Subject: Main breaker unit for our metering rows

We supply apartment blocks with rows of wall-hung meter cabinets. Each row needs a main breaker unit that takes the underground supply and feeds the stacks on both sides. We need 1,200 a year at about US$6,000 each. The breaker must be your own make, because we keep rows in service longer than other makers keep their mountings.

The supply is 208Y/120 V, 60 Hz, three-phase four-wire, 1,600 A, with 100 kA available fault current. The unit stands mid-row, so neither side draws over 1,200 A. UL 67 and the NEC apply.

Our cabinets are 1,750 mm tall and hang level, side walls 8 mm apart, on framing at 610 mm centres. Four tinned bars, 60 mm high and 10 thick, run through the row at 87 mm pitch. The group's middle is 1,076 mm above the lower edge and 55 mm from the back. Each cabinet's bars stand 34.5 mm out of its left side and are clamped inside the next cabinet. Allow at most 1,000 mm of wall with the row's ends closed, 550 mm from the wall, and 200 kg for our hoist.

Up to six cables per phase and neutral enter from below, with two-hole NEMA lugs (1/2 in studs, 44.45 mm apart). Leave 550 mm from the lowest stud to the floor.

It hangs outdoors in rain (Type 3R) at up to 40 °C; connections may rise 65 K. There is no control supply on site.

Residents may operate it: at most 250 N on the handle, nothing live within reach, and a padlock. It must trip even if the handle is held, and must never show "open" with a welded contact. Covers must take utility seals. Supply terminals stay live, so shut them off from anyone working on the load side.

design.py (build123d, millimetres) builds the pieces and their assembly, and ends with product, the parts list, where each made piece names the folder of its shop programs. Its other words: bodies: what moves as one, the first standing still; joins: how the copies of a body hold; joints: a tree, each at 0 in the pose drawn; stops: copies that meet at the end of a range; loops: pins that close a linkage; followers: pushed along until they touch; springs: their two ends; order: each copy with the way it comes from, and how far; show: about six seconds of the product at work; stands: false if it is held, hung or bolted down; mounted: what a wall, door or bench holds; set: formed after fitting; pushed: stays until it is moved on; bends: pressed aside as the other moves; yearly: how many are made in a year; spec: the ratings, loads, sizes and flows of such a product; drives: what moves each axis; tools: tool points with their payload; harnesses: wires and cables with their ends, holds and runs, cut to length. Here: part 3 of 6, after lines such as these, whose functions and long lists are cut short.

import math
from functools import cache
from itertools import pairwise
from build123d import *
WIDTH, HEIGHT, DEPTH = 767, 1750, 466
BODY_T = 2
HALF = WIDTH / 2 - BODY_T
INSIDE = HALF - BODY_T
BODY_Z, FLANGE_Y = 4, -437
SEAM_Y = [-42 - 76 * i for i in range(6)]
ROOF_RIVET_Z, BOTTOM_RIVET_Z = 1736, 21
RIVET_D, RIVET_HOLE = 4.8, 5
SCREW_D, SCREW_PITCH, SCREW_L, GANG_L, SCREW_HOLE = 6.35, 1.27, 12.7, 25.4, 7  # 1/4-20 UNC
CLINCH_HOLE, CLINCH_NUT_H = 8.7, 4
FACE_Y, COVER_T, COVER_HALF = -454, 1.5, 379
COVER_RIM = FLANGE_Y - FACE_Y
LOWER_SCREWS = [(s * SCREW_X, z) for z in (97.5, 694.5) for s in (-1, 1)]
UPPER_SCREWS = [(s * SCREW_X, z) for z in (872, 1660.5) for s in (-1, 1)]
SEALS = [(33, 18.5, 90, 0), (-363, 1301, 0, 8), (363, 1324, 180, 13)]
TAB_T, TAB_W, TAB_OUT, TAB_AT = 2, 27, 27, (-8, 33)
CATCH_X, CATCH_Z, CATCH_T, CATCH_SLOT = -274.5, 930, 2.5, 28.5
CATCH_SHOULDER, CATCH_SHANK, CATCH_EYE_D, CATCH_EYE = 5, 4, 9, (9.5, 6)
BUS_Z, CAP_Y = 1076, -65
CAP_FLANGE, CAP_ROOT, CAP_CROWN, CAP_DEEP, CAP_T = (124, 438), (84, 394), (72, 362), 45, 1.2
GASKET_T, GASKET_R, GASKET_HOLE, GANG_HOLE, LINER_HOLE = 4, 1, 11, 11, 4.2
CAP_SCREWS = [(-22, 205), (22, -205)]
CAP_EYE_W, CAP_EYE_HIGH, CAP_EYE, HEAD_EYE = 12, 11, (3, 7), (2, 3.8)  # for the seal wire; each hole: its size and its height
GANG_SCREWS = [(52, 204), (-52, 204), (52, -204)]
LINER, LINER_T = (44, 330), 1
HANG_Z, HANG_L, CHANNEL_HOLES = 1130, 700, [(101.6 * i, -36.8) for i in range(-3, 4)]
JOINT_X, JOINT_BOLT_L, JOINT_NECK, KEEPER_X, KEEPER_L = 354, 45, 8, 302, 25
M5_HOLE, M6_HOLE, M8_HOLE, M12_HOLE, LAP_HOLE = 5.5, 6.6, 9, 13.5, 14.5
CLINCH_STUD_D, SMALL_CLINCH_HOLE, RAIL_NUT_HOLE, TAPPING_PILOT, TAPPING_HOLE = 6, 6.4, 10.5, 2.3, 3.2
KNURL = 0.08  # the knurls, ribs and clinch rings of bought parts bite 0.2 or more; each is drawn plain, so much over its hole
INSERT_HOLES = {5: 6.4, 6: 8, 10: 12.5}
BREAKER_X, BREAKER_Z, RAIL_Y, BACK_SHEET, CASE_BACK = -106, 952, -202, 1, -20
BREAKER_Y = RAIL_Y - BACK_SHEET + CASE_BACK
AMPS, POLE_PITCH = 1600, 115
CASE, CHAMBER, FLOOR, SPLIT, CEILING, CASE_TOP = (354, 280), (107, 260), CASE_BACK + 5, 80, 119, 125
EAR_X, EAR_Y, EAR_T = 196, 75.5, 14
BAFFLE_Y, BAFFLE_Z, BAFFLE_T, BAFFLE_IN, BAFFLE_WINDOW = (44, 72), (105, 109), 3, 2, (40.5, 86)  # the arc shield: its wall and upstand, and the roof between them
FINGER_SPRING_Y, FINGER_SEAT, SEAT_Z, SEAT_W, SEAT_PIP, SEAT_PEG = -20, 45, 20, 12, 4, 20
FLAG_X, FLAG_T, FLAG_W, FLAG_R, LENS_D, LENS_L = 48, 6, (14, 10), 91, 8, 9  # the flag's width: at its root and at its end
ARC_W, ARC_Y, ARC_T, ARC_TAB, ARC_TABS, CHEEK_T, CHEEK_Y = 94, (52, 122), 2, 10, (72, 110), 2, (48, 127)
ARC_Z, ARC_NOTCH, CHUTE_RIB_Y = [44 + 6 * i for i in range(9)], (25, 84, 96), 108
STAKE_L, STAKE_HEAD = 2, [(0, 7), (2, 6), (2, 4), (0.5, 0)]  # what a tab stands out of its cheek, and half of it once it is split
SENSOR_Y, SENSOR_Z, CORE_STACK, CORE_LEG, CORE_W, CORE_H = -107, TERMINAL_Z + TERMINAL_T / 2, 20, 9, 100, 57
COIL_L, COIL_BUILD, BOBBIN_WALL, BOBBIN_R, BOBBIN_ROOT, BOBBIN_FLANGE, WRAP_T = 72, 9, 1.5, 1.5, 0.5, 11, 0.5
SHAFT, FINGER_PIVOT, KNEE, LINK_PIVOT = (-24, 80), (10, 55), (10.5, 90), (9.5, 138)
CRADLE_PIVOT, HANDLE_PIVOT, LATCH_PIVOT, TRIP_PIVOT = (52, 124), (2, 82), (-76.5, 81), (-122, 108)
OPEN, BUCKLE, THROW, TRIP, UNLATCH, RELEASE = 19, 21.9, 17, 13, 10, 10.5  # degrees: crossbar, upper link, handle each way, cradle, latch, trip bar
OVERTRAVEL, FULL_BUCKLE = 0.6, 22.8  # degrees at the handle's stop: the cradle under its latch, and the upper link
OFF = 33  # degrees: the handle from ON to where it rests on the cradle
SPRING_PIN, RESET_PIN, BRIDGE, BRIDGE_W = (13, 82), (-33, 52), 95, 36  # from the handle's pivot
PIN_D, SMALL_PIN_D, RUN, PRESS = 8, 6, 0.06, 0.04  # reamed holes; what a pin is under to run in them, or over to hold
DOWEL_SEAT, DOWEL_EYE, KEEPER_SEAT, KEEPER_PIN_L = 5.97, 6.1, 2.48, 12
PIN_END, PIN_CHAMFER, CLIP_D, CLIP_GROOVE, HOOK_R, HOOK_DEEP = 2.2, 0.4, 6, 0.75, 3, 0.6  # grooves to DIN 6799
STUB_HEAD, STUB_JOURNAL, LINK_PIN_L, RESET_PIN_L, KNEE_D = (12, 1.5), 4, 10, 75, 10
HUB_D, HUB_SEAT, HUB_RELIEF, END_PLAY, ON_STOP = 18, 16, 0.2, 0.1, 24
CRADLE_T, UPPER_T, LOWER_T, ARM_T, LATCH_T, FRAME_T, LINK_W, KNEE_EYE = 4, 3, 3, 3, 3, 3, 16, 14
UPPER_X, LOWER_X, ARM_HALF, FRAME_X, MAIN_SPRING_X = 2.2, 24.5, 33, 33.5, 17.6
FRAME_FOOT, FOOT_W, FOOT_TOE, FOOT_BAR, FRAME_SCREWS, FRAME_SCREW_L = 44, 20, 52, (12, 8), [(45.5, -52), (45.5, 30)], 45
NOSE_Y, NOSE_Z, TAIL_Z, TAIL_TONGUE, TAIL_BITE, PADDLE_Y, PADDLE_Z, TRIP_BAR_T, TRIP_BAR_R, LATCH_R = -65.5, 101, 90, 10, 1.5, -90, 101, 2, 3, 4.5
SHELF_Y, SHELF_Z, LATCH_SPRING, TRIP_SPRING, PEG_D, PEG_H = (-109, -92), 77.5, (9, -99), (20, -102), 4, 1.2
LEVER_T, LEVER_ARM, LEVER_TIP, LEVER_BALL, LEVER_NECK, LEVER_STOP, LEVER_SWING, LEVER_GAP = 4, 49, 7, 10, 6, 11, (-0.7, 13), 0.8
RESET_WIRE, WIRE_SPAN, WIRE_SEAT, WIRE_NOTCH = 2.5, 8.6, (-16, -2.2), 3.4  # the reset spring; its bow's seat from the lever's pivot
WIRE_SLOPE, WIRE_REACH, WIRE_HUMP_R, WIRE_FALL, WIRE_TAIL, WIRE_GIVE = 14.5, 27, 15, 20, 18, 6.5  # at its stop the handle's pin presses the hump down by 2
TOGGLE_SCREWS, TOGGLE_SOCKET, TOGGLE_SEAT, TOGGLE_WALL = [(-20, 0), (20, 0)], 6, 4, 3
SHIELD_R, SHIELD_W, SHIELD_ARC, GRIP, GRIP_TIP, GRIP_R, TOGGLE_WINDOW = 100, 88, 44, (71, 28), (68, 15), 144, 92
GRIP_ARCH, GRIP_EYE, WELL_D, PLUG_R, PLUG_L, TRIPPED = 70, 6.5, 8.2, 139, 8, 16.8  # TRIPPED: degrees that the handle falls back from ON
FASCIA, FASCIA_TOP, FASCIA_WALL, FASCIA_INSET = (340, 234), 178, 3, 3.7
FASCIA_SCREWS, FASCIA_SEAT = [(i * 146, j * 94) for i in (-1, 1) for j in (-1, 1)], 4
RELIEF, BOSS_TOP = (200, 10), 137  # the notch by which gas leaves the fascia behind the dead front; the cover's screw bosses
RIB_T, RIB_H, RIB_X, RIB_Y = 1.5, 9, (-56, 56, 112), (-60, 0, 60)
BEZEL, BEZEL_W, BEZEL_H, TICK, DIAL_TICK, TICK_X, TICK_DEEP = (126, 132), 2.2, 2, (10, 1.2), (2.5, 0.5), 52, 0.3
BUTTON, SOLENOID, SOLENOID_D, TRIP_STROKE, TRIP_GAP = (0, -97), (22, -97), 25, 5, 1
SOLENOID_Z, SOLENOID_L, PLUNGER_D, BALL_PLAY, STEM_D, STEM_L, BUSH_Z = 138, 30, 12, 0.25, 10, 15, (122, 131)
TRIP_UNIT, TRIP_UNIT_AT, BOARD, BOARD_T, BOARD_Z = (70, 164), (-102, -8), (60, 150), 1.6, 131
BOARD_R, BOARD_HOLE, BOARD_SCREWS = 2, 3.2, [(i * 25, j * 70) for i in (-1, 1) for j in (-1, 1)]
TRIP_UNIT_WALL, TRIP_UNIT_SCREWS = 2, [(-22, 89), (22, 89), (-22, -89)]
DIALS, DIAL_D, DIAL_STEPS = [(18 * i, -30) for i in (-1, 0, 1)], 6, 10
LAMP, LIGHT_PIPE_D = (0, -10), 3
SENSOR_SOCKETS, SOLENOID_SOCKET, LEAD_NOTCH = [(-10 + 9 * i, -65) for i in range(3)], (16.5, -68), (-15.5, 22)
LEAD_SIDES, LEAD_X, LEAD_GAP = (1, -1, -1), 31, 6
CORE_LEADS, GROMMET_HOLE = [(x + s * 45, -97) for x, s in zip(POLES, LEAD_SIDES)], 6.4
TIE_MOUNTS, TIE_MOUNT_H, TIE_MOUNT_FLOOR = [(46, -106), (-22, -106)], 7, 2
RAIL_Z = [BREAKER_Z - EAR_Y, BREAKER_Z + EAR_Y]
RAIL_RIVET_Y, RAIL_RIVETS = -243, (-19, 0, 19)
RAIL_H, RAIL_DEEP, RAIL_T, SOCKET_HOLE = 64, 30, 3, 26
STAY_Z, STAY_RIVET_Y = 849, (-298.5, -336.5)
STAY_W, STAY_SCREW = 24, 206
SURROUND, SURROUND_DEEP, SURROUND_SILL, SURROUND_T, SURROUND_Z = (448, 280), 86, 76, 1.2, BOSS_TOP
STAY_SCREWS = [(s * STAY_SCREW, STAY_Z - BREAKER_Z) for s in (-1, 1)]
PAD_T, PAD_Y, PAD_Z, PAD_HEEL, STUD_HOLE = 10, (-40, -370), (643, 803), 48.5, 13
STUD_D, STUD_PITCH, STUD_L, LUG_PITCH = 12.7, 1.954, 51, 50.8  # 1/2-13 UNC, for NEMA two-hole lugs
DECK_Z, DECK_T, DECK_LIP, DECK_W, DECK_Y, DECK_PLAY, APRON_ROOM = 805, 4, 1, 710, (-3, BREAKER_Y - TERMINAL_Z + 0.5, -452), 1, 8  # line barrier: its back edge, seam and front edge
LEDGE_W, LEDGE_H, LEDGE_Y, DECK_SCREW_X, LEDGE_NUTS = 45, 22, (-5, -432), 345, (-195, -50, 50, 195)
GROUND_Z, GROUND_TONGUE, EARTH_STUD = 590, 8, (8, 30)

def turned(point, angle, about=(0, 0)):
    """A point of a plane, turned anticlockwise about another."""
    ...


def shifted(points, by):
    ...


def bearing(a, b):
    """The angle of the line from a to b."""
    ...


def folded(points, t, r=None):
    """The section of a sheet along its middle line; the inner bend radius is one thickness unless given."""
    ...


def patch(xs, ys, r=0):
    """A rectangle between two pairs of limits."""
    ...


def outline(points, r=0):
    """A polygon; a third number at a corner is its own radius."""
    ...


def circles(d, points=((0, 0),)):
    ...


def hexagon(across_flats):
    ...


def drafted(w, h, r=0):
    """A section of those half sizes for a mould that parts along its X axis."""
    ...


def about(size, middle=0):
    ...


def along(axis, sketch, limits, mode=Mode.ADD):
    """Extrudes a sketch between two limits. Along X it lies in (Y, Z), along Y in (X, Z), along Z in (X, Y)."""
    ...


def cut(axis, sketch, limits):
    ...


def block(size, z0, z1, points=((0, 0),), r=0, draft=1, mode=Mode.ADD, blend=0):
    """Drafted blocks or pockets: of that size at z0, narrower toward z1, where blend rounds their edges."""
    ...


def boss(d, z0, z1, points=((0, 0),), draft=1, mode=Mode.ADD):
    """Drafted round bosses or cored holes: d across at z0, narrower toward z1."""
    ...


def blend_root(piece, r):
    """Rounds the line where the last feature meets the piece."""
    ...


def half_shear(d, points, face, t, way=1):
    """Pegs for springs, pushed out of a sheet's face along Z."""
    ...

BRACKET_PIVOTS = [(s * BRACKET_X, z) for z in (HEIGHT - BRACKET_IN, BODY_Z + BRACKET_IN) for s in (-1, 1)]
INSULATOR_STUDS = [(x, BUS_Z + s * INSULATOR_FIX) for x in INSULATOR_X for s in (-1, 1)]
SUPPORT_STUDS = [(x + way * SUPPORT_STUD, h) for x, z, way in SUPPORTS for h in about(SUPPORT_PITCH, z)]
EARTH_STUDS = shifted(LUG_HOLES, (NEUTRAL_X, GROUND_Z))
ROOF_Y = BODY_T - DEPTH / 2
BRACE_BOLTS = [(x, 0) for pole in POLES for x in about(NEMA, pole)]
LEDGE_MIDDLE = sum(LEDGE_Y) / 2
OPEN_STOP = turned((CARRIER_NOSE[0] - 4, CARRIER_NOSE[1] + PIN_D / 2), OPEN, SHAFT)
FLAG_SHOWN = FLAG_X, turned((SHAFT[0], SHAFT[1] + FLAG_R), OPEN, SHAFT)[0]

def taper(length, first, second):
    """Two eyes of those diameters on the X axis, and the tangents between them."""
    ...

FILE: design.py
LINK_STOP = turned((KNEE[0] + ON_STOP, KNEE[1] - (LINK_W + SMALL_PIN_D) / 2), bearing(KNEE, LINK_PIVOT), KNEE)  # holds the knee 0.7 past centre


def on_handle(point, throw):
    """A point of the handle arm, with the handle at ON (-THROW) or at its stop just past OFF (THROW)."""
    return shifted([turned(point, throw)], HANDLE_PIVOT)[0]


RESET_AT = on_handle(RESET_PIN, THROW)


@cache
def make_cradle():
    """Carries the toggle's upper pivot and its stop. The latch holds its nose; by the ramp, the handle's pin presses that 1.2 under the latch."""
    reset, nose = turned(RESET_AT, -OVERTRAVEL, CRADLE_PIVOT), NOSE_Y
    ramp = shifted([turned((run, -SMALL_PIN_D / 2), -30) for run in (19, -9)], reset)
    profile = [(nose, NOSE_Z), (nose + 1.5, NOSE_Z - 6), (nose + 12, 93, 10), (-21, 94.5, 6), (-13, 100.5, 6), (30, 104, 10), (66, 114, 10), (66, 135, 10),
               (16, 148, 8), (2, 146, 7), (-7, 127, 6), (*ramp[0], 4), (*ramp[1], 2), (nose + 6, NOSE_Z, 1)]
    with BuildPart() as cradle:
        along("X", outline(profile), about(CRADLE_T))
        for d, points in ((HUB_SEAT, [CRADLE_PIVOT]), (DOWEL_EYE, [LINK_PIVOT]), (DOWEL_SEAT, [LINK_STOP])):
            cut("X", circles(d, points), about(CRADLE_T))
    return cradle.part


HUB_L = FRAME_X - CRADLE_T / 2 - END_PLAY


@cache
def make_cradle_hub():
    """Bronze bearing from frame to frame, pressed into the cradle up to its shoulder: it keeps the nose in line, and brings the toggle's thrust to the pin's ends."""
    with BuildPart() as hub:
        along("Z", circles(HUB_D), (-HUB_L, 0))
        along("Z", circles(HUB_SEAT + PRESS), (0, CRADLE_T))
        along("Z", circles(HUB_SEAT - HUB_RELIEF), (CRADLE_T, CRADLE_T + HUB_L))
        chamfer(hub.edges().group_by(Axis.Z)[-1], PIN_CHAMFER)
        cut("Z", circles(PIN_D), (-HUB_L, CRADLE_T + HUB_L))
    return hub.part


@cache
def make_handle_arm():
    """Yoke on two stub pivots; it carries the upper ends of the main springs over centre."""
    x, m, w, root = ARM_HALF - ARM_T / 2, BRIDGE - ARM_T / 2, BRIDGE_W / 2, BRIDGE - 3 * ARM_T
    leg = [(-w, root), (-w, 70, 6), (RESET_PIN[0] - 10, RESET_PIN[1] + 5, 6), (RESET_PIN[0] - 5, RESET_PIN[1] - 9, 6), (-12, 26, 10), (-9, -9, 8), (9, -9, 8),
           (SPRING_PIN[0] + 9, 72, 10), (SPRING_PIN[0] + 9, root, 3)]
    with BuildPart() as arm:
        along("Y", folded([(-x, root), (-x, m), (x, m), (x, root)], ARM_T), about(BRIDGE_W))
        for s in (-1, 1):
            along("X", outline(leg), about(ARM_T, s * x))
        cut("X", circles(PIN_D, [(0, 0), SPRING_PIN]), about(POLE_PITCH))
        cut("X", circles(DOWEL_SEAT, [RESET_PIN]), about(POLE_PITCH))
        cut("Z", circles(4, TOGGLE_SCREWS), (BRIDGE - ARM_T, BRIDGE))
    return arm.part


SHIELD_HALF = round(SHIELD_R * math.sin(math.radians(SHIELD_ARC)))
SHIELD_FOOT = math.sqrt((SHIELD_R - TOGGLE_WALL) ** 2 - SHIELD_HALF ** 2)


def grip_form(foot, less, r):
    """The toggle's tapered grip with its arched top, or the hollow that lies so much inside it."""
    with BuildPart(mode=Mode.PRIVATE) as form:
        loft([Pos(0, 0, z) * patch(about(w - 2 * less), about(t - 2 * less), r) for (w, t), z in ((GRIP, foot), (GRIP_TIP, GRIP_R + 1))], ruled=True)
        along("Y", circles(2 * (GRIP_ARCH - less), [(0, GRIP_R - GRIP_ARCH)]), about(2 * GRIP[1]), Mode.INTERSECT)
        fillet(form.faces().sort_by(Axis.Z)[-1].edges(), r / 2)
    return form.part


EYE_AT = Plane.XZ.shift_origin((0, 0, GRIP_R - TOGGLE_WALL - GRIP_EYE / 2))


def eye_pin(length):
    """The eye through the grip, for the pin of a handle extension."""
    with BuildPart(mode=Mode.PRIVATE) as pin:
        boss(GRIP_EYE, -GRIP[1] / 2, length, draft=-0.6)
    return EYE_AT * pin.part


@cache
def make_toggle():
    """Hollow grip on a curved shield that keeps the fascia's window shut. Two screws hold its socket on the handle arm."""
    wall, mouth, eye = TOGGLE_WALL, BRIDGE - TOGGLE_SOCKET, GRIP_EYE / 2 + TOGGLE_WALL
    low = EYE_AT.origin.Z - eye
    with BuildPart() as hollow:
        add(grip_form(BRIDGE, wall, 2))
        cut("Y", outline([(-eye, low, eye - 0.5), (eye, low, eye - 0.5), (eye + 0.5, GRIP_R), (-eye - 0.5, GRIP_R)]), about(GRIP[1]))
        blend_root(hollow, 0.8)
        boss(WELL_D + 3, BRIDGE, GRIP_R, TOGGLE_SCREWS, draft=-0.6, mode=Mode.SUBTRACT)
    with BuildPart() as toggle:
        with BuildSketch(Plane.YZ):
            Circle(SHIELD_R)
            Circle(SHIELD_R - wall, mode=Mode.SUBTRACT)
        extrude(amount=SHIELD_W, both=True)
        block((SHIELD_W + 0.4, 2 * SHIELD_HALF), SHIELD_FOOT, GRIP_R, mode=Mode.INTERSECT)
        block((2 * ARM_HALF + 2 * wall, BRIDGE_W + 2 * wall), SHIELD_R - 2.5, mouth, r=2)
        blend_root(toggle, 1)
        add(grip_form(SHIELD_R - wall, 0, 4.5))
        blend_root(toggle, wall / 2)
        block((2 * ARM_HALF + 0.6, BRIDGE_W + 0.6), mouth, BRIDGE, r=1, mode=Mode.SUBTRACT, blend=0.3)
        add(hollow.part, mode=Mode.SUBTRACT)
        add(eye_pin(GRIP[1]), mode=Mode.SUBTRACT)
        boss(WELL_D, GRIP_R, BRIDGE + TOGGLE_SEAT, TOGGLE_SCREWS, draft=0.6, mode=Mode.SUBTRACT)
        fillet(toggle.edges(Select.LAST).filter_by(GeomType.CIRCLE).group_by(Axis.Z)[0], 0.2)
        boss(4.5, BRIDGE + TOGGLE_SEAT, BRIDGE, TOGGLE_SCREWS, mode=Mode.SUBTRACT)
    return toggle.part


def both_sides(point):
    return [(s * point[0], point[1]) for s in (-1, 1)]


LATCH_STOP = turned((NOSE_Y - PIN_D / 2, NOSE_Z + 6), UNLATCH, LATCH_PIVOT)
BALL_AT = SOLENOID[1], PADDLE_Z + TRIP_GAP + LEVER_BALL / 2
# One pin ends the swing of both the reset lever and the trip bar, so that the ball can't be thrown off the paddle
TRIP_STOP = turned((LATCH_STOP[0] + LEVER_STOP, LATCH_STOP[1] + (LEVER_NECK + PIN_D) / 2), bearing(LATCH_STOP, BALL_AT) + LEVER_SWING[1], LATCH_STOP)


@cache
def make_trip_latch():
    """First stage. The cradle's nose pulls at its window, 11 beside and 20 above the pivot, and would throw it open but for the trip bar under its tail.

    While the breaker is tripped the nose rides on its tall blade, so that the trip bar can't catch it before the reset."""
    (y, z), m, x, upright = LATCH_PIVOT, TAIL_Z + LATCH_T / 2, ARM_HALF - LATCH_T / 2, (NOSE_Y, NOSE_Y + LATCH_T)
    shoulder, heel, w, window = TRIP_PIVOT[0] + TRIP_BAR_T / 2, y - 12, 16, about(CRADLE_T + 4)
    tail = [(w + 8, heel + 1, 0), (w + 8, heel - 8, 2), (w, heel - 9, 2), (w, shoulder, 3), (TAIL_TONGUE / 2, shoulder, 0), (TAIL_TONGUE / 2, shoulder - TAIL_BITE, 1)]
    blade = [(w, TAIL_Z + 8, 0), (w, NOSE_Z + 12, 4), (6, 134, 3)]
    with BuildPart() as latch:
        along("X", folded([(heel, m), (sum(upright) / 2, m), (sum(upright) / 2, NOSE_Z)], LATCH_T, LATCH_R), about(2 * w))
        along("Y", outline(blade + [(-a, b, r) for a, b, r in blade[::-1]]), upright)
        along("Z", outline(tail + [(-a, b, r) for a, b, r in tail[::-1]]), about(LATCH_T, m))
        along("Y", folded([(-x, z), (-x, m), (x, m), (x, z)], LATCH_T, LATCH_R), (heel, y + 5))
        for s in (-1, 1):
            along("X", outline([(heel, TAIL_Z - LATCH_R), (heel, z - 8, 4), (y + 8, z - 8, 6), (y + 8, TAIL_Z - LATCH_R, 2.5)]), about(LATCH_T, s * x))
        cut("X", circles(PIN_D, [LATCH_PIVOT]), about(POLE_PITCH))
        cut("Y", patch(window, (z, NOSE_Z), 1), (NOSE_Y - LATCH_R, upright[1]))  # the window runs on round the bend
        cut("Z", patch(window, (NOSE_Y - LATCH_R - 2, NOSE_Y), 1), about(LATCH_T, m))
        half_shear(PEG_D, both_sides(LATCH_SPRING), TAIL_Z, LATCH_T, -1)
    return latch.part

@cache
def make_trip_bar():
    """Second stage. Its window carries the latch's tail straight under the pivot; about 20 N over 2.1 on its paddle lets go.

    The window runs on round the bend, since the tail rises in it while the handle presses the cradle down. A horn on each ear meets the stop pin."""
    (y, z), m, x, front, root = TRIP_PIVOT, PADDLE_Z - TRIP_BAR_T / 2, ARM_HALF - TRIP_BAR_T / 2, PADDLE_Y, PADDLE_Z + TRIP_BAR_R + 0.5
    reach, under = shifted([turned(TRIP_STOP, RELEASE, TRIP_PIVOT)], (2, PIN_D / 2))[0]
    ear = [(y + 5.5, root), (front, root), (front, under, 2), (reach, under, 1), (reach, z + 7, 3), (y - 7, z + 7, 6), (y - 7, z - 7, 6), (y + 4, z - 7, 2)]
    with BuildPart() as bar:
        along("X", folded([(front, m), (y, m), (y, TAIL_Z - 10)], TRIP_BAR_T, TRIP_BAR_R), about(40))
        along("Y", folded([(-x, z - 2), (-x, m), (x, m), (x, z - 2)], TRIP_BAR_T, TRIP_BAR_R), (y + 8, front))
        for s in (-1, 1):
            along("X", outline(ear), about(TRIP_BAR_T, s * x))
        cut("X", circles(PIN_D, [TRIP_PIVOT]), about(POLE_PITCH))
        cut("Y", patch(about(TAIL_TONGUE + 3), (TAIL_Z - END_PLAY, z), 1), about(4 * TRIP_BAR_T, y))
        cut("Z", patch(about(TAIL_TONGUE + 3), about(6 * TRIP_BAR_T, y), 1), about(TRIP_BAR_T, m))
        half_shear(PEG_D, both_sides(TRIP_SPRING), PADDLE_Z - TRIP_BAR_T, TRIP_BAR_T, -1)
    return bar.part


WIRE_WRAP = (PIN_D + RESET_WIRE) / 2
WIRE_RISE = bearing(WIRE_SEAT, (0, 0)) + math.degrees(math.asin(WIRE_WRAP / math.hypot(*WIRE_SEAT)))
WIRE_LEG = [  # a straight, and the bend after it with its radius
    (math.sqrt(math.hypot(*WIRE_SEAT) ** 2 - WIRE_WRAP ** 2) - WIRE_SPAN / 2, WIRE_RISE - WIRE_SLOPE, WIRE_WRAP),
    (WIRE_REACH, WIRE_SLOPE + WIRE_FALL, WIRE_HUMP_R)]


@cache
def wire_leg():
    """The middle line of a leg of the reset spring, in the lever's plane."""
    way = Vector(turned((1, 0), WIRE_RISE))
    at = Vector(WIRE_SEAT) + way * WIRE_SPAN / 2
    with BuildLine(mode=Mode.PRIVATE) as leg:
        for length, angle, radius in WIRE_LEG:
            bend = JernArc(Line(at, at + way * length) @ 1, way, radius, -angle)
            at, way = bend @ 1, bend % 1
        Line(at, at + way * WIRE_TAIL)
    return leg.wire()


def wire_keeper():
    """The pin that the spring's ends lie under."""
    way = wire_leg() % 1
    at = wire_leg() @ 1 - way * 3 + way.rotate(Axis.Z, 90) * RESET_WIRE
    return at.X, at.Y


@cache
def make_reset_spring():
    """A hairpin: its bow lies under the reset lever's neck, its legs over the lever's pin.

    It seats the plunger a degree before the handle meets its stop, and then yields by 0.8 at the ball: 150 N against the plunger's 80."""
    legs = [Pos(0, 0, z) * wire_leg() for z in about(WIRE_SPAN, LEVER_T / 2)]
    with BuildPart() as spring:
        with BuildLine() as path:
            add(legs)
            ThreePointArc(legs[0] @ 0, (*WIRE_SEAT, LEVER_T / 2), legs[1] @ 0)
        with BuildSketch(Plane(path.wire() @ 0, z_dir=path.wire() % 0)):
            Circle(RESET_WIRE / 2)
        sweep(path=path.wire())
    return spring.part


@cache
def make_reset_lever():
    """Its ball passes the plunger's blow on to the trip bar. Toward OFF the handle's pin runs down its arm and onto the reset spring, and the ball presses the plunger home."""
    hub, tip, ball = LINK_W / 2, LEVER_TIP / 2, Vector(BALL_AT) - Vector(LATCH_STOP)
    edge = bearing(LATCH_STOP, RESET_AT) - math.degrees(math.asin((hub + SMALL_PIN_D / 2 + LEVER_GAP) / math.dist(LATCH_STOP, RESET_AT)))
    lean, keeper = math.degrees(math.asin((hub - tip) / LEVER_ARM)), wire_keeper()
    with BuildPart() as lever:
        with BuildSketch() as plan:
            SlotCenterPoint(ball / 2, ball, LEVER_NECK)
            Circle(hub)
            add(circles(LEVER_BALL, [ball]))
            fillet(plan.edges().filter_by(GeomType.LINE).vertices(), 2)
            add(taper(LEVER_ARM, LINK_W, LEVER_TIP), rotation=edge + lean)
            Circle(PIN_D / 2, mode=Mode.SUBTRACT)
            add(circles(KEEPER_SEAT, [keeper]), mode=Mode.SUBTRACT)
            SlotCenterPoint((WIRE_SEAT[0], WIRE_SEAT[1] - 1), WIRE_SEAT, WIRE_NOTCH, mode=Mode.SUBTRACT)
        extrude(amount=LEVER_T)
    return lever.part


FRAME_PIVOTS = [HANDLE_PIVOT, CRADLE_PIVOT, LATCH_PIVOT, TRIP_PIVOT, OPEN_STOP, LATCH_STOP, TRIP_STOP]


@cache
def make_right_frame():
    """Side plate of the mechanism. The ends of its curved slot stop the handle; its shelf seats the springs of latch and trip bar."""
    x, m, root, shelf, top = FRAME_X + FRAME_T / 2, FRAME_FOOT + FRAME_T / 2, FRAME_FOOT + 8, SHELF_Z + 6, CEILING - 1
    feet, gap, end = [about(FOOT_W, y) for _, y in FRAME_SCREWS], about(34, SHAFT[0]), TRIP_PIVOT[0] - 8
    profile = [(feet[0][0], root), (gap[0], root), (gap[0], SHAFT[1] + 17, 16), (gap[1], SHAFT[1] + 17, 16), (gap[1], root), (feet[1][1], root),
               (feet[1][1], 108, 6), (62, 112, 6), (62, 134, 8), (10, 154, 10), (-28, 154, 10), (-76, top, 4), (end, top, 6), (end, 100, 6),
               (SHELF_Y[0], shelf), (-86, shelf, 2), (-86, 72, 6)]
    with BuildPart() as frame:
        along("X", outline(profile), about(FRAME_T, x))
        for foot in feet:
            along("Y", folded([(x, root), (x, m), (FOOT_TOE, m)], FRAME_T), foot)
        along("Y", folded([(x, shelf), (x, SHELF_Z - FRAME_T / 2), (3, SHELF_Z - FRAME_T / 2)], FRAME_T), SHELF_Y)
        cut("X", circles(PIN_D, FRAME_PIVOTS), about(FRAME_T, x))
        cut("Z", circles(M6_HOLE, FRAME_SCREWS), about(FRAME_T, m))
        with BuildSketch(Plane.YZ.offset(FRAME_X)):
            with BuildLine():
                path = ThreePointArc(*[on_handle(RESET_PIN, throw) for throw in (0.25 - THROW, 0, THROW - 0.25)])
            SlotArc(path, SMALL_PIN_D + 0.6)
        extrude(amount=FRAME_T, mode=Mode.SUBTRACT)
        half_shear(PEG_D, [LATCH_SPRING, TRIP_SPRING], SHELF_Z, FRAME_T)
    return frame.part


@cache
def make_left_frame():
    with BuildPart() as frame:
        mirror(make_right_frame(), Plane.YZ)
    return frame.part


@cache
def make_foot_bar():
    """Tapped M6. It clamps a frame's foot over its whole width, right up to the bend."""
    wide, high = FOOT_BAR
    with BuildPart() as bar:
        along("Z", patch(about(wide), about(FOOT_W)), (0, high))
        cut("Z", circles(6), (0, high))
    return bar.part


def arc_plate(tab):
    """Steel splitter with tabs of that length; its notch draws the arc in."""
    w, (near, far), (gap, throat, apex) = ARC_W / 2, ARC_Y, ARC_NOTCH
    with BuildPart() as plate:
        along("Z", outline([(-w, near), (-gap, near), (-gap, throat, 3), (0, apex, 4), (gap, throat, 3), (gap, near), (w, near), (w, far), (-w, far)], 1.5), (0, ARC_T))
        with BuildSketch(), Locations(*[(s * w, y) for s in (-1, 1) for y in ARC_TABS]):
            Rectangle(2 * tab, ARC_TAB)
        extrude(amount=ARC_T)
    return plate.part


@cache
def make_arc_plate():
    """As staked: each tab is split and spread over its cheek."""
    head = STAKE_HEAD + [(x, -y) for x, y in STAKE_HEAD[-2::-1]]
    with BuildPart() as plate:
        add(arc_plate(CHEEK_T))
        for y in ARC_TABS:
            for turn in (0, 180):
                along("Z", Pos(0, y) * Rot(0, 0, turn) * outline(shifted(head, (ARC_W / 2 + CHEEK_T, 0))), (0, ARC_T))
    return plate.part


@cache
def make_chute_cheek():
    """Its near end lies under the arc shield's roof."""
    (near, far), top, step = CHEEK_Y, CEILING - 0.1, BAFFLE_Y[1] + BAFFLE_T
    with BuildPart() as cheek:
        with BuildSketch():
            add(outline([(near, FLOOR), (far, FLOOR), (far, top), (step, top), (step, BAFFLE_Z[1] - BAFFLE_T), (near, BAFFLE_Z[0] - 1)], 2))
            with Locations(*[(y, z + ARC_T / 2) for y in ARC_TABS for z in ARC_Z]):
                SlotCenterToCenter(ARC_TAB, ARC_T + 0.1, mode=Mode.SUBTRACT)
        extrude(amount=CHEEK_T / 2, both=True)
    return cheek.part


@cache
def make_sensor_core():
    """Two of these Ls, each with a coil on its long limb, make the current transformer round a line terminal."""
    with BuildPart() as core:
        along("Y", patch(about(CORE_W), about(CORE_LEG)), about(CORE_STACK))
        along("Y", patch((CORE_W / 2 - CORE_LEG, CORE_W / 2), (1.5 * CORE_LEG - CORE_H, 0)), about(CORE_STACK))
    return core.part


def round_limb(build, r):
    return patch(about(CORE_STACK + 2 * build), about(CORE_LEG + 2 * build), r)


def bobbin_bore(side):
    with BuildPart() as bore:
        loft([Plane.YZ.offset(x) * round_limb(play, play + 0.2) for x, play in ((0, 0.1), (side * CORE_W, 1))], ruled=True)
    return bore.part


@cache
def make_sensor_bobbin():
    """Its flanges are drafted from Z = 0, and its bore from the middle."""
    build = BOBBIN_FLANGE
    with BuildPart() as bobbin:
        along("X", drafted(CORE_STACK / 2 + build, CORE_LEG / 2 + build, 8), about(CORE_W))
        along("Y", Sketch([Pos(x, 0) * drafted(BOBBIN_WALL / 2, CORE_LEG + build, 0) for x in about(COIL_L + BOBBIN_WALL)]), about(CORE_W), Mode.INTERSECT)
        along("X", drafted(CORE_STACK / 2 + BOBBIN_WALL, CORE_LEG / 2 + BOBBIN_WALL, BOBBIN_R), about(COIL_L + BOBBIN_WALL))
        blend_root(bobbin, BOBBIN_ROOT)
        for s in (-1, 1):
            add(bobbin_bore(s), mode=Mode.SUBTRACT)
    return bobbin.part


def coil_layer(start, build):
    """What is wound on the bobbin, from one height above its barrel."""
    with BuildPart() as layer:
        along("X", round_limb(BOBBIN_WALL + start + build, BOBBIN_R + start + build), about(COIL_L))
        cut("X", round_limb(BOBBIN_WALL + start, BOBBIN_R + start), about(COIL_L))
    return layer.part


@cache
def make_sensor_winding():
    """Half of the current transformer's secondary."""
    with BuildPart() as winding:
        add(coil_layer(0, COIL_BUILD))
        fillet([edge for end in winding.faces().filter_by(Axis.X) for edge in end.inner_wires()[0].edges()], BOBBIN_ROOT)
    return winding.part


@cache
def make_sensor_wrap():
    """Glass cloth over the winding, against the live terminal and braid beside it; its turns part round the leads."""
    with BuildPart() as wrap:
        add(coil_layer(COIL_BUILD, WRAP_T))
        cut("Y", circles(LEAD_GAP, [(LEAD_X, 0)]), (0, CORE_W))
    return wrap.part


def tick(length, r):
    """A round-bottomed line along X, sunk into the breaker's front."""
    with BuildPart() as groove:
        with Locations((0, 0, FASCIA_TOP - TICK_DEEP + r)):
            Cylinder(r, length, rotation=(0, 90, 0))
        fillet(groove.edges().filter_by(GeomType.CIRCLE), TICK_DEEP + 0.1)
    return groove.part


@cache
def make_fascia():
    """The breaker's front cover, with windows for the toggle, the trip unit and the crossbar's flag. The grip stands at a tick for on, tripped or off."""
    under, room, window = FASCIA_TOP - FASCIA_WALL, [size - 2 * FASCIA_INSET for size in FASCIA], [(0, HANDLE_PIVOT[0])]
    ticks = [(s * TICK_X, on_handle((0, SHIELD_R), throw)[0]) for s in (-1, 1) for throw in (-THROW, TRIPPED - THROW, OFF - THROW)]
    tick_mark, crest = tick(*TICK), under - RIB_H
    columns, rows = (sorted([*about(size + RIB_T), *ribs]) for size, ribs in zip(room, (RIB_X, RIB_Y)))
    bays = [(xs, ys) for xs in pairwise(columns) for ys in (pairwise(rows) if xs[0] > 0 else [(rows[0], rows[-1])])]
    with BuildPart() as fascia:
        block(FASCIA, CASE_TOP, FASCIA_TOP, r=7, blend=4.5)
        block(room, crest, CASE_TOP, r=3, draft=-1, mode=Mode.SUBTRACT)
        for bay in bays:  # the ribs stand between them
            block([end - start - RIB_T for start, end in bay], crest, under, [tuple(sum(ends) / 2 for ends in bay)], r=3, mode=Mode.SUBTRACT, blend=1)
        boss(17, under, BOSS_TOP, FASCIA_SCREWS)
        fillet(fascia.edges(Select.LAST).filter_by(GeomType.CIRCLE).group_by(Axis.Z)[-1], 1)
        boss(13, FASCIA_TOP, BOSS_TOP + FASCIA_SEAT, FASCIA_SCREWS, mode=Mode.SUBTRACT)
        fillet(fascia.edges(Select.LAST).filter_by(GeomType.CIRCLE).group_by(Axis.Z)[0], 0.8)
        cut("Z", circles(M5_HOLE, FASCIA_SCREWS), (BOSS_TOP, under))
        block((RELIEF[0], 12), CASE_TOP, CASE_TOP + RELIEF[1], [(0, FASCIA[1] / 2)], draft=3, mode=Mode.SUBTRACT, blend=1.5)
        block(BEZEL, FASCIA_TOP - 1, FASCIA_TOP + BEZEL_H, window, r=6, draft=5)
        blend_root(fascia, 0.8)
        block([size - 2 * BEZEL_W for size in BEZEL], FASCIA_TOP + BEZEL_H, FASCIA_TOP, window, r=6 - BEZEL_W, draft=5, mode=Mode.SUBTRACT, blend=0.8)
        with Locations(*ticks):
            add(tick_mark, mode=Mode.SUBTRACT)
        block((SHIELD_W + 3, 2), under + 1, under - 3.5, [(0, y) for y in about(TOGGLE_WINDOW + 2, HANDLE_PIVOT[0])], r=0.5)
        blend_root(fascia, 0.8)
        cut("Z", patch(about(SHIELD_W + 1), about(TOGGLE_WINDOW, HANDLE_PIVOT[0]), 1.5), (under - 1, FASCIA_TOP))
        cut("Z", patch(about(TRIP_UNIT[0] - 1, TRIP_UNIT_AT[0]), about(TRIP_UNIT[1] - 1, TRIP_UNIT_AT[1]), 3), (under, FASCIA_TOP))
        cut("Z", circles(8.4, [BUTTON]), (under, FASCIA_TOP))
        cut("Z", circles(LENS_D, [FLAG_SHOWN]), (under, FASCIA_TOP))
    return fascia.part


@cache
def make_trip_unit_case():
    wall, tick_mark = TRIP_UNIT_WALL, tick(*DIAL_TICK)
    with BuildPart() as case:
        block(TRIP_UNIT, CASE_TOP, FASCIA_TOP, r=4, blend=1.5)
        block((12, 16), CASE_TOP, CASE_TOP + wall, [(x, y - math.copysign(2, y)) for x, y in TRIP_UNIT_SCREWS], r=2)
        fillet(case.edges(Select.NEW).group_by(Axis.Z)[-1], wall / 2)
        block([size - 2 * wall for size in TRIP_UNIT], CASE_TOP, FASCIA_TOP - wall, r=2, mode=Mode.SUBTRACT, blend=1)
        block((LEAD_NOTCH[1] - LEAD_NOTCH[0], 12), CASE_TOP, CASE_TOP + 20, [(sum(LEAD_NOTCH) / 2, -TRIP_UNIT[1] / 2)], draft=3, mode=Mode.SUBTRACT, blend=wall)
        cut("Z", circles(TAPPING_HOLE, TRIP_UNIT_SCREWS), (CASE_TOP, CASE_TOP + wall))
        cut("Z", circles(DIAL_D + 0.4, DIALS), (FASCIA_TOP - wall, FASCIA_TOP))
        cut("Z", circles(LIGHT_PIPE_D, [LAMP]), (FASCIA_TOP - wall, FASCIA_TOP))
        with Locations(*DIALS), PolarLocations(DIAL_D, DIAL_STEPS, 90):
            add(tick_mark, mode=Mode.SUBTRACT)
    return case.part


@cache
def make_trip_board():
    with BuildPart() as board:
        along("Z", patch(about(BOARD[0]), about(BOARD[1]), BOARD_R), (0, BOARD_T))
        cut("Z", circles(BOARD_HOLE, BOARD_SCREWS), (0, BOARD_T))
    return board.part


BUTTON_COLLAR, COLLAR_D = FASCIA_TOP - FASCIA_WALL - 3, 14


@cache
def make_trip_button():
    """Push to trip. Its collar stops under the fascia, the end of its fluted stem on the breaker's cover."""
    tip, shoulder, under, top = PADDLE_Z + TRIP_GAP, CASE_TOP + TRIP_STROKE, FASCIA_TOP - FASCIA_WALL, FASCIA_TOP + TRIP_STROKE
    profile = [(0, tip), (2, tip), (2, shoulder), (4, shoulder), (4, BUTTON_COLLAR), (COLLAR_D / 2, BUTTON_COLLAR + 0.1),
               (COLLAR_D / 2, under - 0.1), (4, under), (4, top - 1), (3, top - 0.2), (0, top)]
    with BuildPart() as flutes:
        for ends in ((shoulder + 3, BUTTON_COLLAR), (under, top - 3)):
            with Locations((0, 0, sum(ends) / 2)), GridLocations(6.5, 6.5, 2, 2):
                Box(4, 4, ends[1] - ends[0])
        fillet(flutes.edges(), 0.8)
    with BuildPart() as button:
        revolve(Plane.XZ * outline(profile), Axis.Z)
        add(flutes.part, mode=Mode.SUBTRACT)
    return button.part


SPRING_TOP, MAIN_WIRE = on_handle(SPRING_PIN, -THROW), 4.5
HOOK_REACH = {d: (d + MAIN_WIRE) / 2 - HOOK_DEEP for d in (KNEE_D, PIN_D)}
COILS = {  # wire, outside, active coils, free and fitted length
    "Main spring": (MAIN_WIRE, 24, 8.5, 74.5, round(math.dist(KNEE, SPRING_TOP) + sum(HOOK_REACH.values()), 1)),  # pulls with 667 N, with 995 on the way over centre, and with 169 when tripped
    "Contact spring": (1.4, 8, 8, 29.2, FINGER_SEAT - SEAT_Z),  # 38 N at the tip; 32 to 34 after play and the crossbar's twist
    "Latch spring": (0.5, 6, 7, 17, TAIL_Z - SHELF_Z),
    "Trip bar spring": (0.5, 6, 11, 27, PADDLE_Z - TRIP_BAR_T - SHELF_Z),
    "Button spring": (0.8, 10.6, 14, 55, BUTTON_COLLAR - CASE_TOP)}


def coil_spring(name):
    wire, outside, *_, fitted = COILS[name]
    return make_ring(outside - 2 * wire, outside, fitted)


@cache
def make_main_spring():
    """Its length takes in both hooks, whose reduced eyes go round the knee pin and the spring pin."""
    wire, outside, coils, free, fitted = COILS["Main spring"]
    hook, r = (free - (coils + 1) * wire) / 2, outside / 2
    with BuildPart() as spring:
        with Locations((0, 0, hook)):
            add(make_ring(outside - 2 * wire, outside, fitted - 2 * hook))
        for end, s, d in ((0, 1, KNEE_D), (fitted, -1, PIN_D)):
            along("Y", outline([(-wire, end), (wire, end), (r, end + s * hook), (-r, end + s * hook)]), about(wire))
            cut("Y", circles(d, [(0, end + s * HOOK_REACH[d])]), about(wire))
    return spring.part


@cache
def make_contact_spring():
    return coil_spring("Contact spring")


@cache
def make_latch_spring():
    return coil_spring("Latch spring")


@cache
def make_trip_bar_spring():
    return coil_spring("Trip bar spring")


@cache
def make_button_spring():
    return coil_spring("Button spring")


# ======================================================================== Bought parts

@cache
def make_solenoid():
    """A magnet holds its plunger in against a spring, and the pulse cancels the magnet.

    It is set with the handle at ON: screwed in until the lever's ball has 1.25 of play between seated plunger and paddle, then locked by its nut."""
    with BuildPart() as case:
        along("Z", circles(SOLENOID_D), (0, SOLENOID_L))
        along("Z", circles(STEM_D), (-STEM_L, 0))
        cut("Z", circles(4.2), (-STEM_L, 6))
        cut("Z", circles(PLUNGER_D + 0.2), (6, 20 + TRIP_STROKE))
    return case.part


@cache
def make_solenoid_plunger():
    with BuildPart() as plunger:
        along("Z", circles(4), (BALL_AT[1] + LEVER_BALL / 2 + BALL_PLAY - SOLENOID_Z, 20))
        along("Z", circles(PLUNGER_D), (6 + TRIP_STROKE, 20 + TRIP_STROKE))
    return plunger.part


@cache
def make_dial_switch():
    with BuildPart() as switch:
        along("Z", patch(about(10), about(11)), (0, 7))
        cut("Z", circles(DIAL_D + 0.1), (2, 7))
    return switch.part


@cache
def make_dial_spindle():
    top = FASCIA_TOP - BOARD_Z - BOARD_T
    with BuildPart() as spindle:
        along("Z", circles(DIAL_D), (2, top))
        cut("Z", patch(about(1), (1 - DIAL_D / 2, DIAL_D / 2)), (top - 1.5, top))  # the slot's open end is the pointer
    return spindle.part


@cache
def make_light_pipe():
    with BuildPart() as pipe:
        along("Z", circles(LIGHT_PIPE_D - 0.2), (BOARD_Z + BOARD_T + 2.4 - FASCIA_TOP, 0))
        along("Z", circles(LIGHT_PIPE_D + KNURL), (-TRIP_UNIT_WALL, 0))
        dome(4, 0, 1.2, 0.4)
    return pipe.part


@cache
def make_flag_lens():
    with BuildPart() as lens:
        along("Z", circles(LENS_D - 0.2), (-LENS_L, 0))
        along("Z", circles(LENS_D + KNURL), (-FASCIA_WALL, 0))
        dome(LENS_D + 2, 0, 1.5, 0.5)
    return lens.part


@cache
def make_grommet():
    """Grips a sensor's pair of leads, and keeps the arc gas out of the trip unit. Its barb snaps behind the cover."""
    bore, r, under = 1.15, GROMMET_HOLE / 2, CEILING - CASE_TOP
    with BuildPart() as grommet:
        revolve(Plane.XZ * outline([(bore, 1.5), (r + 1, 1.5), (r + 1, 0), (r, 0), (r, under), (r + 0.4, under), (r - 0.8, under - 2.5), (bore, under - 2.5)]), Axis.Z)
    return grommet.part


@cache
def make_blind_grommet():
    """Shuts a ganging hole in the right wall until the next unit comes."""
    r, head = CLINCH_HOLE / 2, GASKET_HOLE / 2 - 0.1
    with BuildPart() as grommet:
        revolve(Plane.XZ * outline([(0, 1), (head, 1), (head, 0), (r, 0), (r, -BODY_T), (r + 0.5, -BODY_T), (r - 0.5, -BODY_T - 2), (r - 1.5, -BODY_T - 2), (r - 1.5, 0), (0, 0)]), Axis.Z)
    return grommet.part


@cache
def make_hole_plug():
    """Ribbed cup that shuts a screw's well in the toggle: the mechanism is live."""
    with BuildPart() as plug:
        boss(WELL_D - 0.04, 0, -PLUG_L, draft=0.6)
        cut("Z", circles(WELL_D - 3), (-PLUG_L, -2))
    return plug.part


@cache
def make_tie_mount():
    """Saddle for a cable tie, with its screw sunk under the bundle."""
    with BuildPart() as mount:
        along("Z", patch(about(13), about(8), 1), (0, TIE_MOUNT_H))
        cut("Y", patch(about(3.2), (4.5, 5.8)), about(8))
        cut("Z", circles(5.8), (TIE_MOUNT_FLOOR, TIE_MOUNT_H))
        cut("Z", circles(3.1), (0, TIE_MOUNT_FLOOR))
    return mount.part


@cache
def make_ring(bore, outside, high):
    """Washers and coil springs."""
    with BuildPart() as ring:
        along("Z", circles(outside), (0, high))
        cut("Z", circles(bore), (0, high))
    return ring.part


@cache
def make_pin(d, length):
    """Dowels and clinch studs."""
    with BuildPart() as pin:
        along("Z", circles(d), (0, length))
    return pin.part


HEXAGONS = {6: (10, 4, 5.2), SCREW_D: (11.1, 4, 5.6), 8: (13, 5.3, 6.8), 10: (16, 6.4, 8.4), 12: (18, 7.5, 10.8), STUD_D: (19.05, 8, 11)}  # across flats, head, nut


@cache
def make_bolt(d, length):
    with BuildPart() as bolt:
        along("Z", hexagon(HEXAGONS[d][0]), (0, HEXAGONS[d][1]))
        along("Z", circles(d), (-length, 0))
    return bolt.part


@cache
def make_carriage_bolt():
    """DIN 603, M12."""
    with BuildPart() as bolt:
        dome(30, 0, 6.5, 1)
        along("Z", patch(about(12), about(12), 1), (-JOINT_NECK, 0))
        along("Z", circles(12), (-JOINT_BOLT_L, -JOINT_NECK))
    return bolt.part


@cache
def make_nut(d, high=None, washer=None):
    """washer: the diameter and thickness of a captive lock washer."""
    high = high or HEXAGONS[d][2]
    with BuildPart() as nut:
        along("Z", hexagon(HEXAGONS[d][0]), (0, high))
        if washer:
            along("Z", circles(washer[0]), (0, washer[1]))
        cut("Z", circles(d), (0, high))
    return nut.part


@cache
def make_clinch_nut(d, shank, outside, high, deep=0.9):
    with BuildPart() as nut:
        along("Z", circles(outside), (0, high))
        along("Z", circles(shank), (-deep, 0))
        cut("Z", circles(d), (-deep, high))
    return nut.part


@cache
def make_standoff():
    """Clinched in the front flange; the cover is screwed down on its end."""
    ends = (-COVER_RIM - BODY_T, -COVER_T)
    with BuildPart() as standoff:
        along("Z", circles(CLINCH_HOLE), ends)
        along("Z", circles(CLINCH_HOLE + KNURL), (ends[0], ends[0] + BODY_T))
        along("Z", hexagon(11), (ends[0] - 1, ends[0]))
        cut("Z", circles(SCREW_D), (ends[0] - 1, ends[1]))
    return standoff.part


@cache
def make_insert(d, length):
    with BuildPart() as insert:
        along("Z", circles(INSERT_HOLES[d] + KNURL), (-length, 0))
        cut("Z", circles(d), (-length, 0))
    return insert.part


def dome(d, z, high, rim=0):
    """A domed head that stands on z, upward or (high negative) downward."""
    rise = high - rim
    with BuildSketch(Plane.XZ) as section:
        with BuildLine():
            Polyline((0, z + high), (0, z), (d / 2, z), *[(d / 2, z + rim)] * bool(rim))
            TangentArc((0, z + rim + rise), (d / 2, z + rim), tangent=(1, 0))
        make_face()
    revolve(section.sketch, Axis.Z)


@cache
def make_screw(d, length, head, high, rim):
    """Pan or truss head with a cross recess."""
    with BuildPart() as screw:
        dome(head, 0, high, rim)
        along("Z", circles(d), (-length, 0))
        for turn in (0, 90):
            cut("Z", Rot(0, 0, turn) * patch(about(d), about(d / 5)), (high * 0.35, high))
    return screw.part


@cache
def make_cover_screw():
    """Combination truss head: a slot runs across the recess."""
    head, high = 14.5, 3.8
    with BuildPart() as screw:
        add(make_screw(SCREW_D, SCREW_L, head, high, 0.6))
        cut("Z", patch(about(1.8), about(head)), (high / 2, high))
    return screw.part


@cache
def make_cap_screw(d, length, head):
    with BuildPart() as screw:
        along("Z", circles(head), (0, d))
        along("Z", circles(d), (-length, 0))
        cut("Z", hexagon(d - 1), (0.45 * d, d))
    return screw.part


@cache
def make_shoulder_screw():
    """ISO 7379, 8 with an M6 thread."""
    with BuildPart() as screw:
        along("Z", circles(13), (0, 5.5))
        along("Z", circles(8), (-KEEPER_L, 0))
        along("Z", circles(6), (-KEEPER_L - 11, -KEEPER_L))
        cut("Z", hexagon(4), (2.2, 5.5))
    return screw.part


@cache
def make_earth_stud():
    d, length = EARTH_STUD
    with BuildPart() as stud:
        along("Z", circles(d + KNURL), (0, BODY_T))
        along("Z", circles(d), (0, length))
    return stud.part


@cache
def make_flange_screw():
    with BuildPart() as screw:
        along("Z", circles(14), (0, 1.2))
        along("Z", hexagon(9.5), (0, 6))
        cut("Y", circles(HEAD_EYE[0], [(0, HEAD_EYE[1])]), about(10))
        along("Z", circles(SCREW_D), (-SCREW_L, 0))
    return screw.part


@cache
def make_set_screw():
    with BuildPart() as screw:
        along("Z", circles(12), (-25, 0))
        cut("Z", hexagon(6), (-6, 0))
    return screw.part


@cache
def make_lug_stud():
    with BuildPart() as stud:
        along("Z", circles(19), (-2.5, 0))
        along("Z", circles(STUD_HOLE + KNURL), (0, PAD_T - 1))
        along("Z", circles(STUD_D), (0, PAD_T + STUD_L))
        chamfer(stud.edges().group_by(Axis.Z)[-1], 1)
    return stud.part


@cache
def make_blind_rivet(grip):
    """As set, with the mandrel broken off under the head."""
    with BuildPart() as rivet:
        dome(9.5, 0, 1.7, 0.4)
        along("Z", circles(RIVET_D), (-grip - 4, 0))
        along("Z", circles(7), (-grip - 2.5, -grip))
        cut("Z", circles(2.7), (-1, 2))
    return rivet.part


@cache
def make_rivet(d, grip):
    with BuildPart() as rivet:
        along("Z", circles(d), (-grip, 0))
        dome(1.75 * d, 0, 0.6 * d)
        dome(1.75 * d, -grip, -0.6 * d)
    return rivet.part


@cache
def make_shoulder_rivet():
    shoulder = CATCH_T + 0.4
    with BuildPart() as rivet:
        along("Z", circles(9), (shoulder, shoulder + 1.5))
        along("Z", circles(CATCH_SHOULDER), (0, shoulder))
        along("Z", circles(CATCH_SHANK), (-COVER_T, 0))
        along("Z", circles(6.5), (-COVER_T - 1.5, -COVER_T))
    return rivet.part


@cache
def make_liner_rivet():
    """Its spread end stands out of the cap."""
    grip = CAP_T + LINER_T
    with BuildPart() as rivet:
        dome(9, 0, 1.6, 0.5)
        along("Z", circles(4), (-grip, 0))
        dome(5, -grip, -6, -4)
    return rivet.part


@cache
def make_e_clip():
    with BuildPart() as clip:
        along("Z", circles(12), (0, 0.7))
        cut("Z", circles(6), (0, 0.7))
        cut("Z", patch((0, 6), about(5.2)), (0, 0.7))
    return clip.part


# ======================================================================== Where each copy lies, in the order of assembly

FRONT, REAR, LEFT, RIGHT, UNDER, SIDEWAYS = Rot(90, 0, 0), Rot(-90, 0, 0), Rot(0, -90, 0), Rot(0, 90, 0), Rot(180, 0, 0), Plane.YZ.location
FACING = {-1: LEFT, 1: RIGHT}
OUT, BACK, UP, DOWN, WEST, EAST = (0, -1, 0), (0, 1, 0), (0, 0, 1), (0, 0, -1), (-1, 0, 0), (1, 0, 0)
BREAKER = Pos(BREAKER_X, BREAKER_Y, BREAKER_Z) * FRONT
WASHER_T, THIN_WASHER_T, CONICAL_T, BOND_CONICAL_T, WAVE_T = 2.5, 1.6, 3, 2, 0.5
SPREADER_T, SMALL_SPREADER_T = 6, 4  # heavy washers that spread a bolt's load on aluminium
BAR_BOLTS = {"Tang bolt": 60, "Pad bolt": 45}
PLACES, JOINS, ORDER = {}, [], []


def place(piece, *spots):
    """Places copies of a piece, and gives their names."""
    known = PLACES.setdefault(piece, [])
    known += spots
    return [f"{piece}-{len(known) - len(spots) + i + 1}" for i in range(len(spots))]


def every(*pieces):
    return [f"{piece}-{i + 1}" for piece in pieces for i in range(len(PLACES[piece]))]


def joined(copies, to, how):
    JOINS.extend([copy, other, how] for copy in copies for other in to)
    return copies


def put(copies, way=None, travel=0, **more):
    return {"put": copies, **({"from": way, "travel": travel} if way else {}), **more}


def group(name, steps, *way, **more):
    return [{"group": name, "steps": steps}, put(["@" + name], *way, **more)]


def axis_of(spot, sign=1):
    return tuple(round(sign * v, 6) for v in spot.z_axis.direction)


def fit(piece, spots, travel, to=(), how=None, sign=1, via=()):
    """Steps that put copies on along their own axes, one step for each way; via: the further moves out of the cabinet."""
    ways = {}
    for spot, copy in zip(spots, joined(place(piece, *spots), to, how)):
        ways.setdefault(axis_of(spot, sign), []).append(copy)
    return [put(copies, path=[[v * travel for v in way], *via]) if via else put(copies, way, travel) for way, copies in ways.items()]


def lifted(spots, z, flip=False):
    return [spot * Pos(0, 0, z) * (UNDER if flip else Pos()) for spot in spots]


def round_by(rise):
    """Up or down past what is in the way, then out at the front."""
    return [(0, 0, rise), (0, -DEPTH, 0)]


def bar_joint(bolt, spots, grip, nut_via=(), bolt_via=()):
    """M12 bolts through lapped bars: a plain washer under the head, a heavy and a conical one under the nut."""
    proud, stack = BAR_BOLTS[bolt] - grip - WASHER_T + 0.5, (("Spreader M12", 0), ("Conical washer", SPREADER_T), ("Bar nut", SPREADER_T + CONICAL_T))
    steps = fit("Bar washer", spots, 5, via=bolt_via) + fit(bolt, lifted(spots, WASHER_T), BAR_BOLTS[bolt] + 1, via=bolt_via)
    return steps + [step for piece, z in stack for step in fit(piece, lifted(spots, -grip - z, True), proud - z, via=nut_via)]


def on_face(x, z, out=0):
    return Pos(x, FACE_Y - out, z) * FRONT


def on_back(x, z, out=0):
    return Pos(x, -BODY_T - out, z) * FRONT


def in_breaker(x, point):
    return tuple((BREAKER * Pos(x, *point)).position)

def across(x, point, side=1):
    """A place in the breaker whose Z runs across the poles."""
    return BREAKER * Pos(x, *point) * FACING[side]


def side_rivets(piece, points, x=HALF):
    return fit(piece, [Pos(s * x, y, z) * FACING[s] for s in (-1, 1) for y, z in points], 15)


# ---- The cabinet is riveted and welded, then coated as one; roof, rails and stays list that coat singly
body = place("Body", Pos())
SEAL_AT = [on_face(x, z) * Rot(0, 0, way) for x, z, way, _ in SEALS]
CAP_AT = [Plane((s * (HALF + GASKET_T), CAP_Y, BUS_Z), (0, s, 0), (s, 0, 0)).location for s in (-1, 1)]
cap_screws = [cap * Pos(*p) for cap in CAP_AT for p in CAP_SCREWS]
gang_screws = [CAP_AT[0] * Pos(*p) for p in GANG_SCREWS]
tabs = place("Seal tab", *[seal * Pos(*TAB_AT) * SIDEWAYS for seal in SEAL_AT])
bottom = place("Bottom", Pos(0, 0, BODY_Z))
stays = [place(name, Pos(s * INSIDE, BREAKER_Y - SURROUND_Z, STAY_Z) * FRONT) for s, name in ((-1, "Left stay"), (1, "Right stay"))]


def barrier_ledge(side):
    at = Pos(side * INSIDE, LEDGE_MIDDLE, DECK_Z + DECK_T) * Rot(0, 0, 90 + 90 * side)
    ledge = joined(place("Barrier ledge", at), body, "weld")  # spot welds
    return group(ledge[0], [put(ledge), *fit("Small clinch nut", [at * Pos(INSIDE - DECK_SCREW_X, y, BODY_T) for y in LEDGE_NUTS], 5, ledge, "press")], DOWN, DECK_Z + 2 * LEDGE_H)


ORDER += [
    put(body),
    put(joined(place("Hanging rail", Pos(0, 0, HANG_Z)), body, "weld"), BACK, 20),  # spot welds
    put(joined(tabs[1:], body, "weld"), OUT, 30),
    *fit("Cover standoff", [on_face(x, z) for x, z in LOWER_SCREWS + UPPER_SCREWS], 25, body, "press", -1),
    *barrier_ledge(-1), *barrier_ledge(1),
    *fit("Clinch nut", lifted(cap_screws + gang_screws, -GASKET_T - BODY_T, True), 10, body, "press"),
    *fit("Clinch stud", [on_back(x, z, -BODY_T) for x, z in INSULATOR_STUDS + SUPPORT_STUDS], 25, body, "press", -1),
    *fit("Earth stud", [on_back(x, z, -BODY_T) for x, z in EARTH_STUDS], 35, body, "press", -1),
    *group("bottom", [put(bottom), put(joined(tabs[:1], bottom, "weld"), OUT, 30)], DOWN, 50),
    *side_rivets("Seam rivet", [(y, BOTTOM_RIVET_Z) for y in SEAM_Y])]
for z in RAIL_Z:
    rail, nuts = place("Breaker rail", Pos(0, RAIL_Y, z) * FRONT), [Pos(x, RAIL_Y + RAIL_T, z) * REAR for x in about(2 * EAR_X, BREAKER_X)]
    ORDER += group(rail[0], [put(rail), *fit("Rail nut", nuts, 5, rail, "press")], UP, HEIGHT - z + RAIL_H)
ORDER += side_rivets("Rail rivet", [(RAIL_RIVET_Y, z + step) for z in RAIL_Z for step in RAIL_RIVETS])
for strap, (x, y) in zip(stays, STAY_SCREWS):
    ORDER += group(strap[0][:-2], [put(strap), *fit("Small clinch nut", [BREAKER * Pos(x, y, SURROUND_Z - BODY_T) * UNDER], 5, strap, "press")], UP, HEIGHT - STAY_Z + STAY_W)
ORDER += [
    *side_rivets("Seam rivet", [(y, STAY_Z) for y in STAY_RIVET_Y]),
    put(place("Roof", Pos(0, ROOF_Y, HEIGHT) * Rot(0, 180, 0)), UP, 40),
    *side_rivets("Seam rivet", [(y, ROOF_RIVET_Z) for y in SEAM_Y], WIDTH / 2)]

# ---- Wall brackets, folded in behind the cabinet
pivots = [Pos(x, 0, z) * REAR for x, z in BRACKET_PIVOTS]
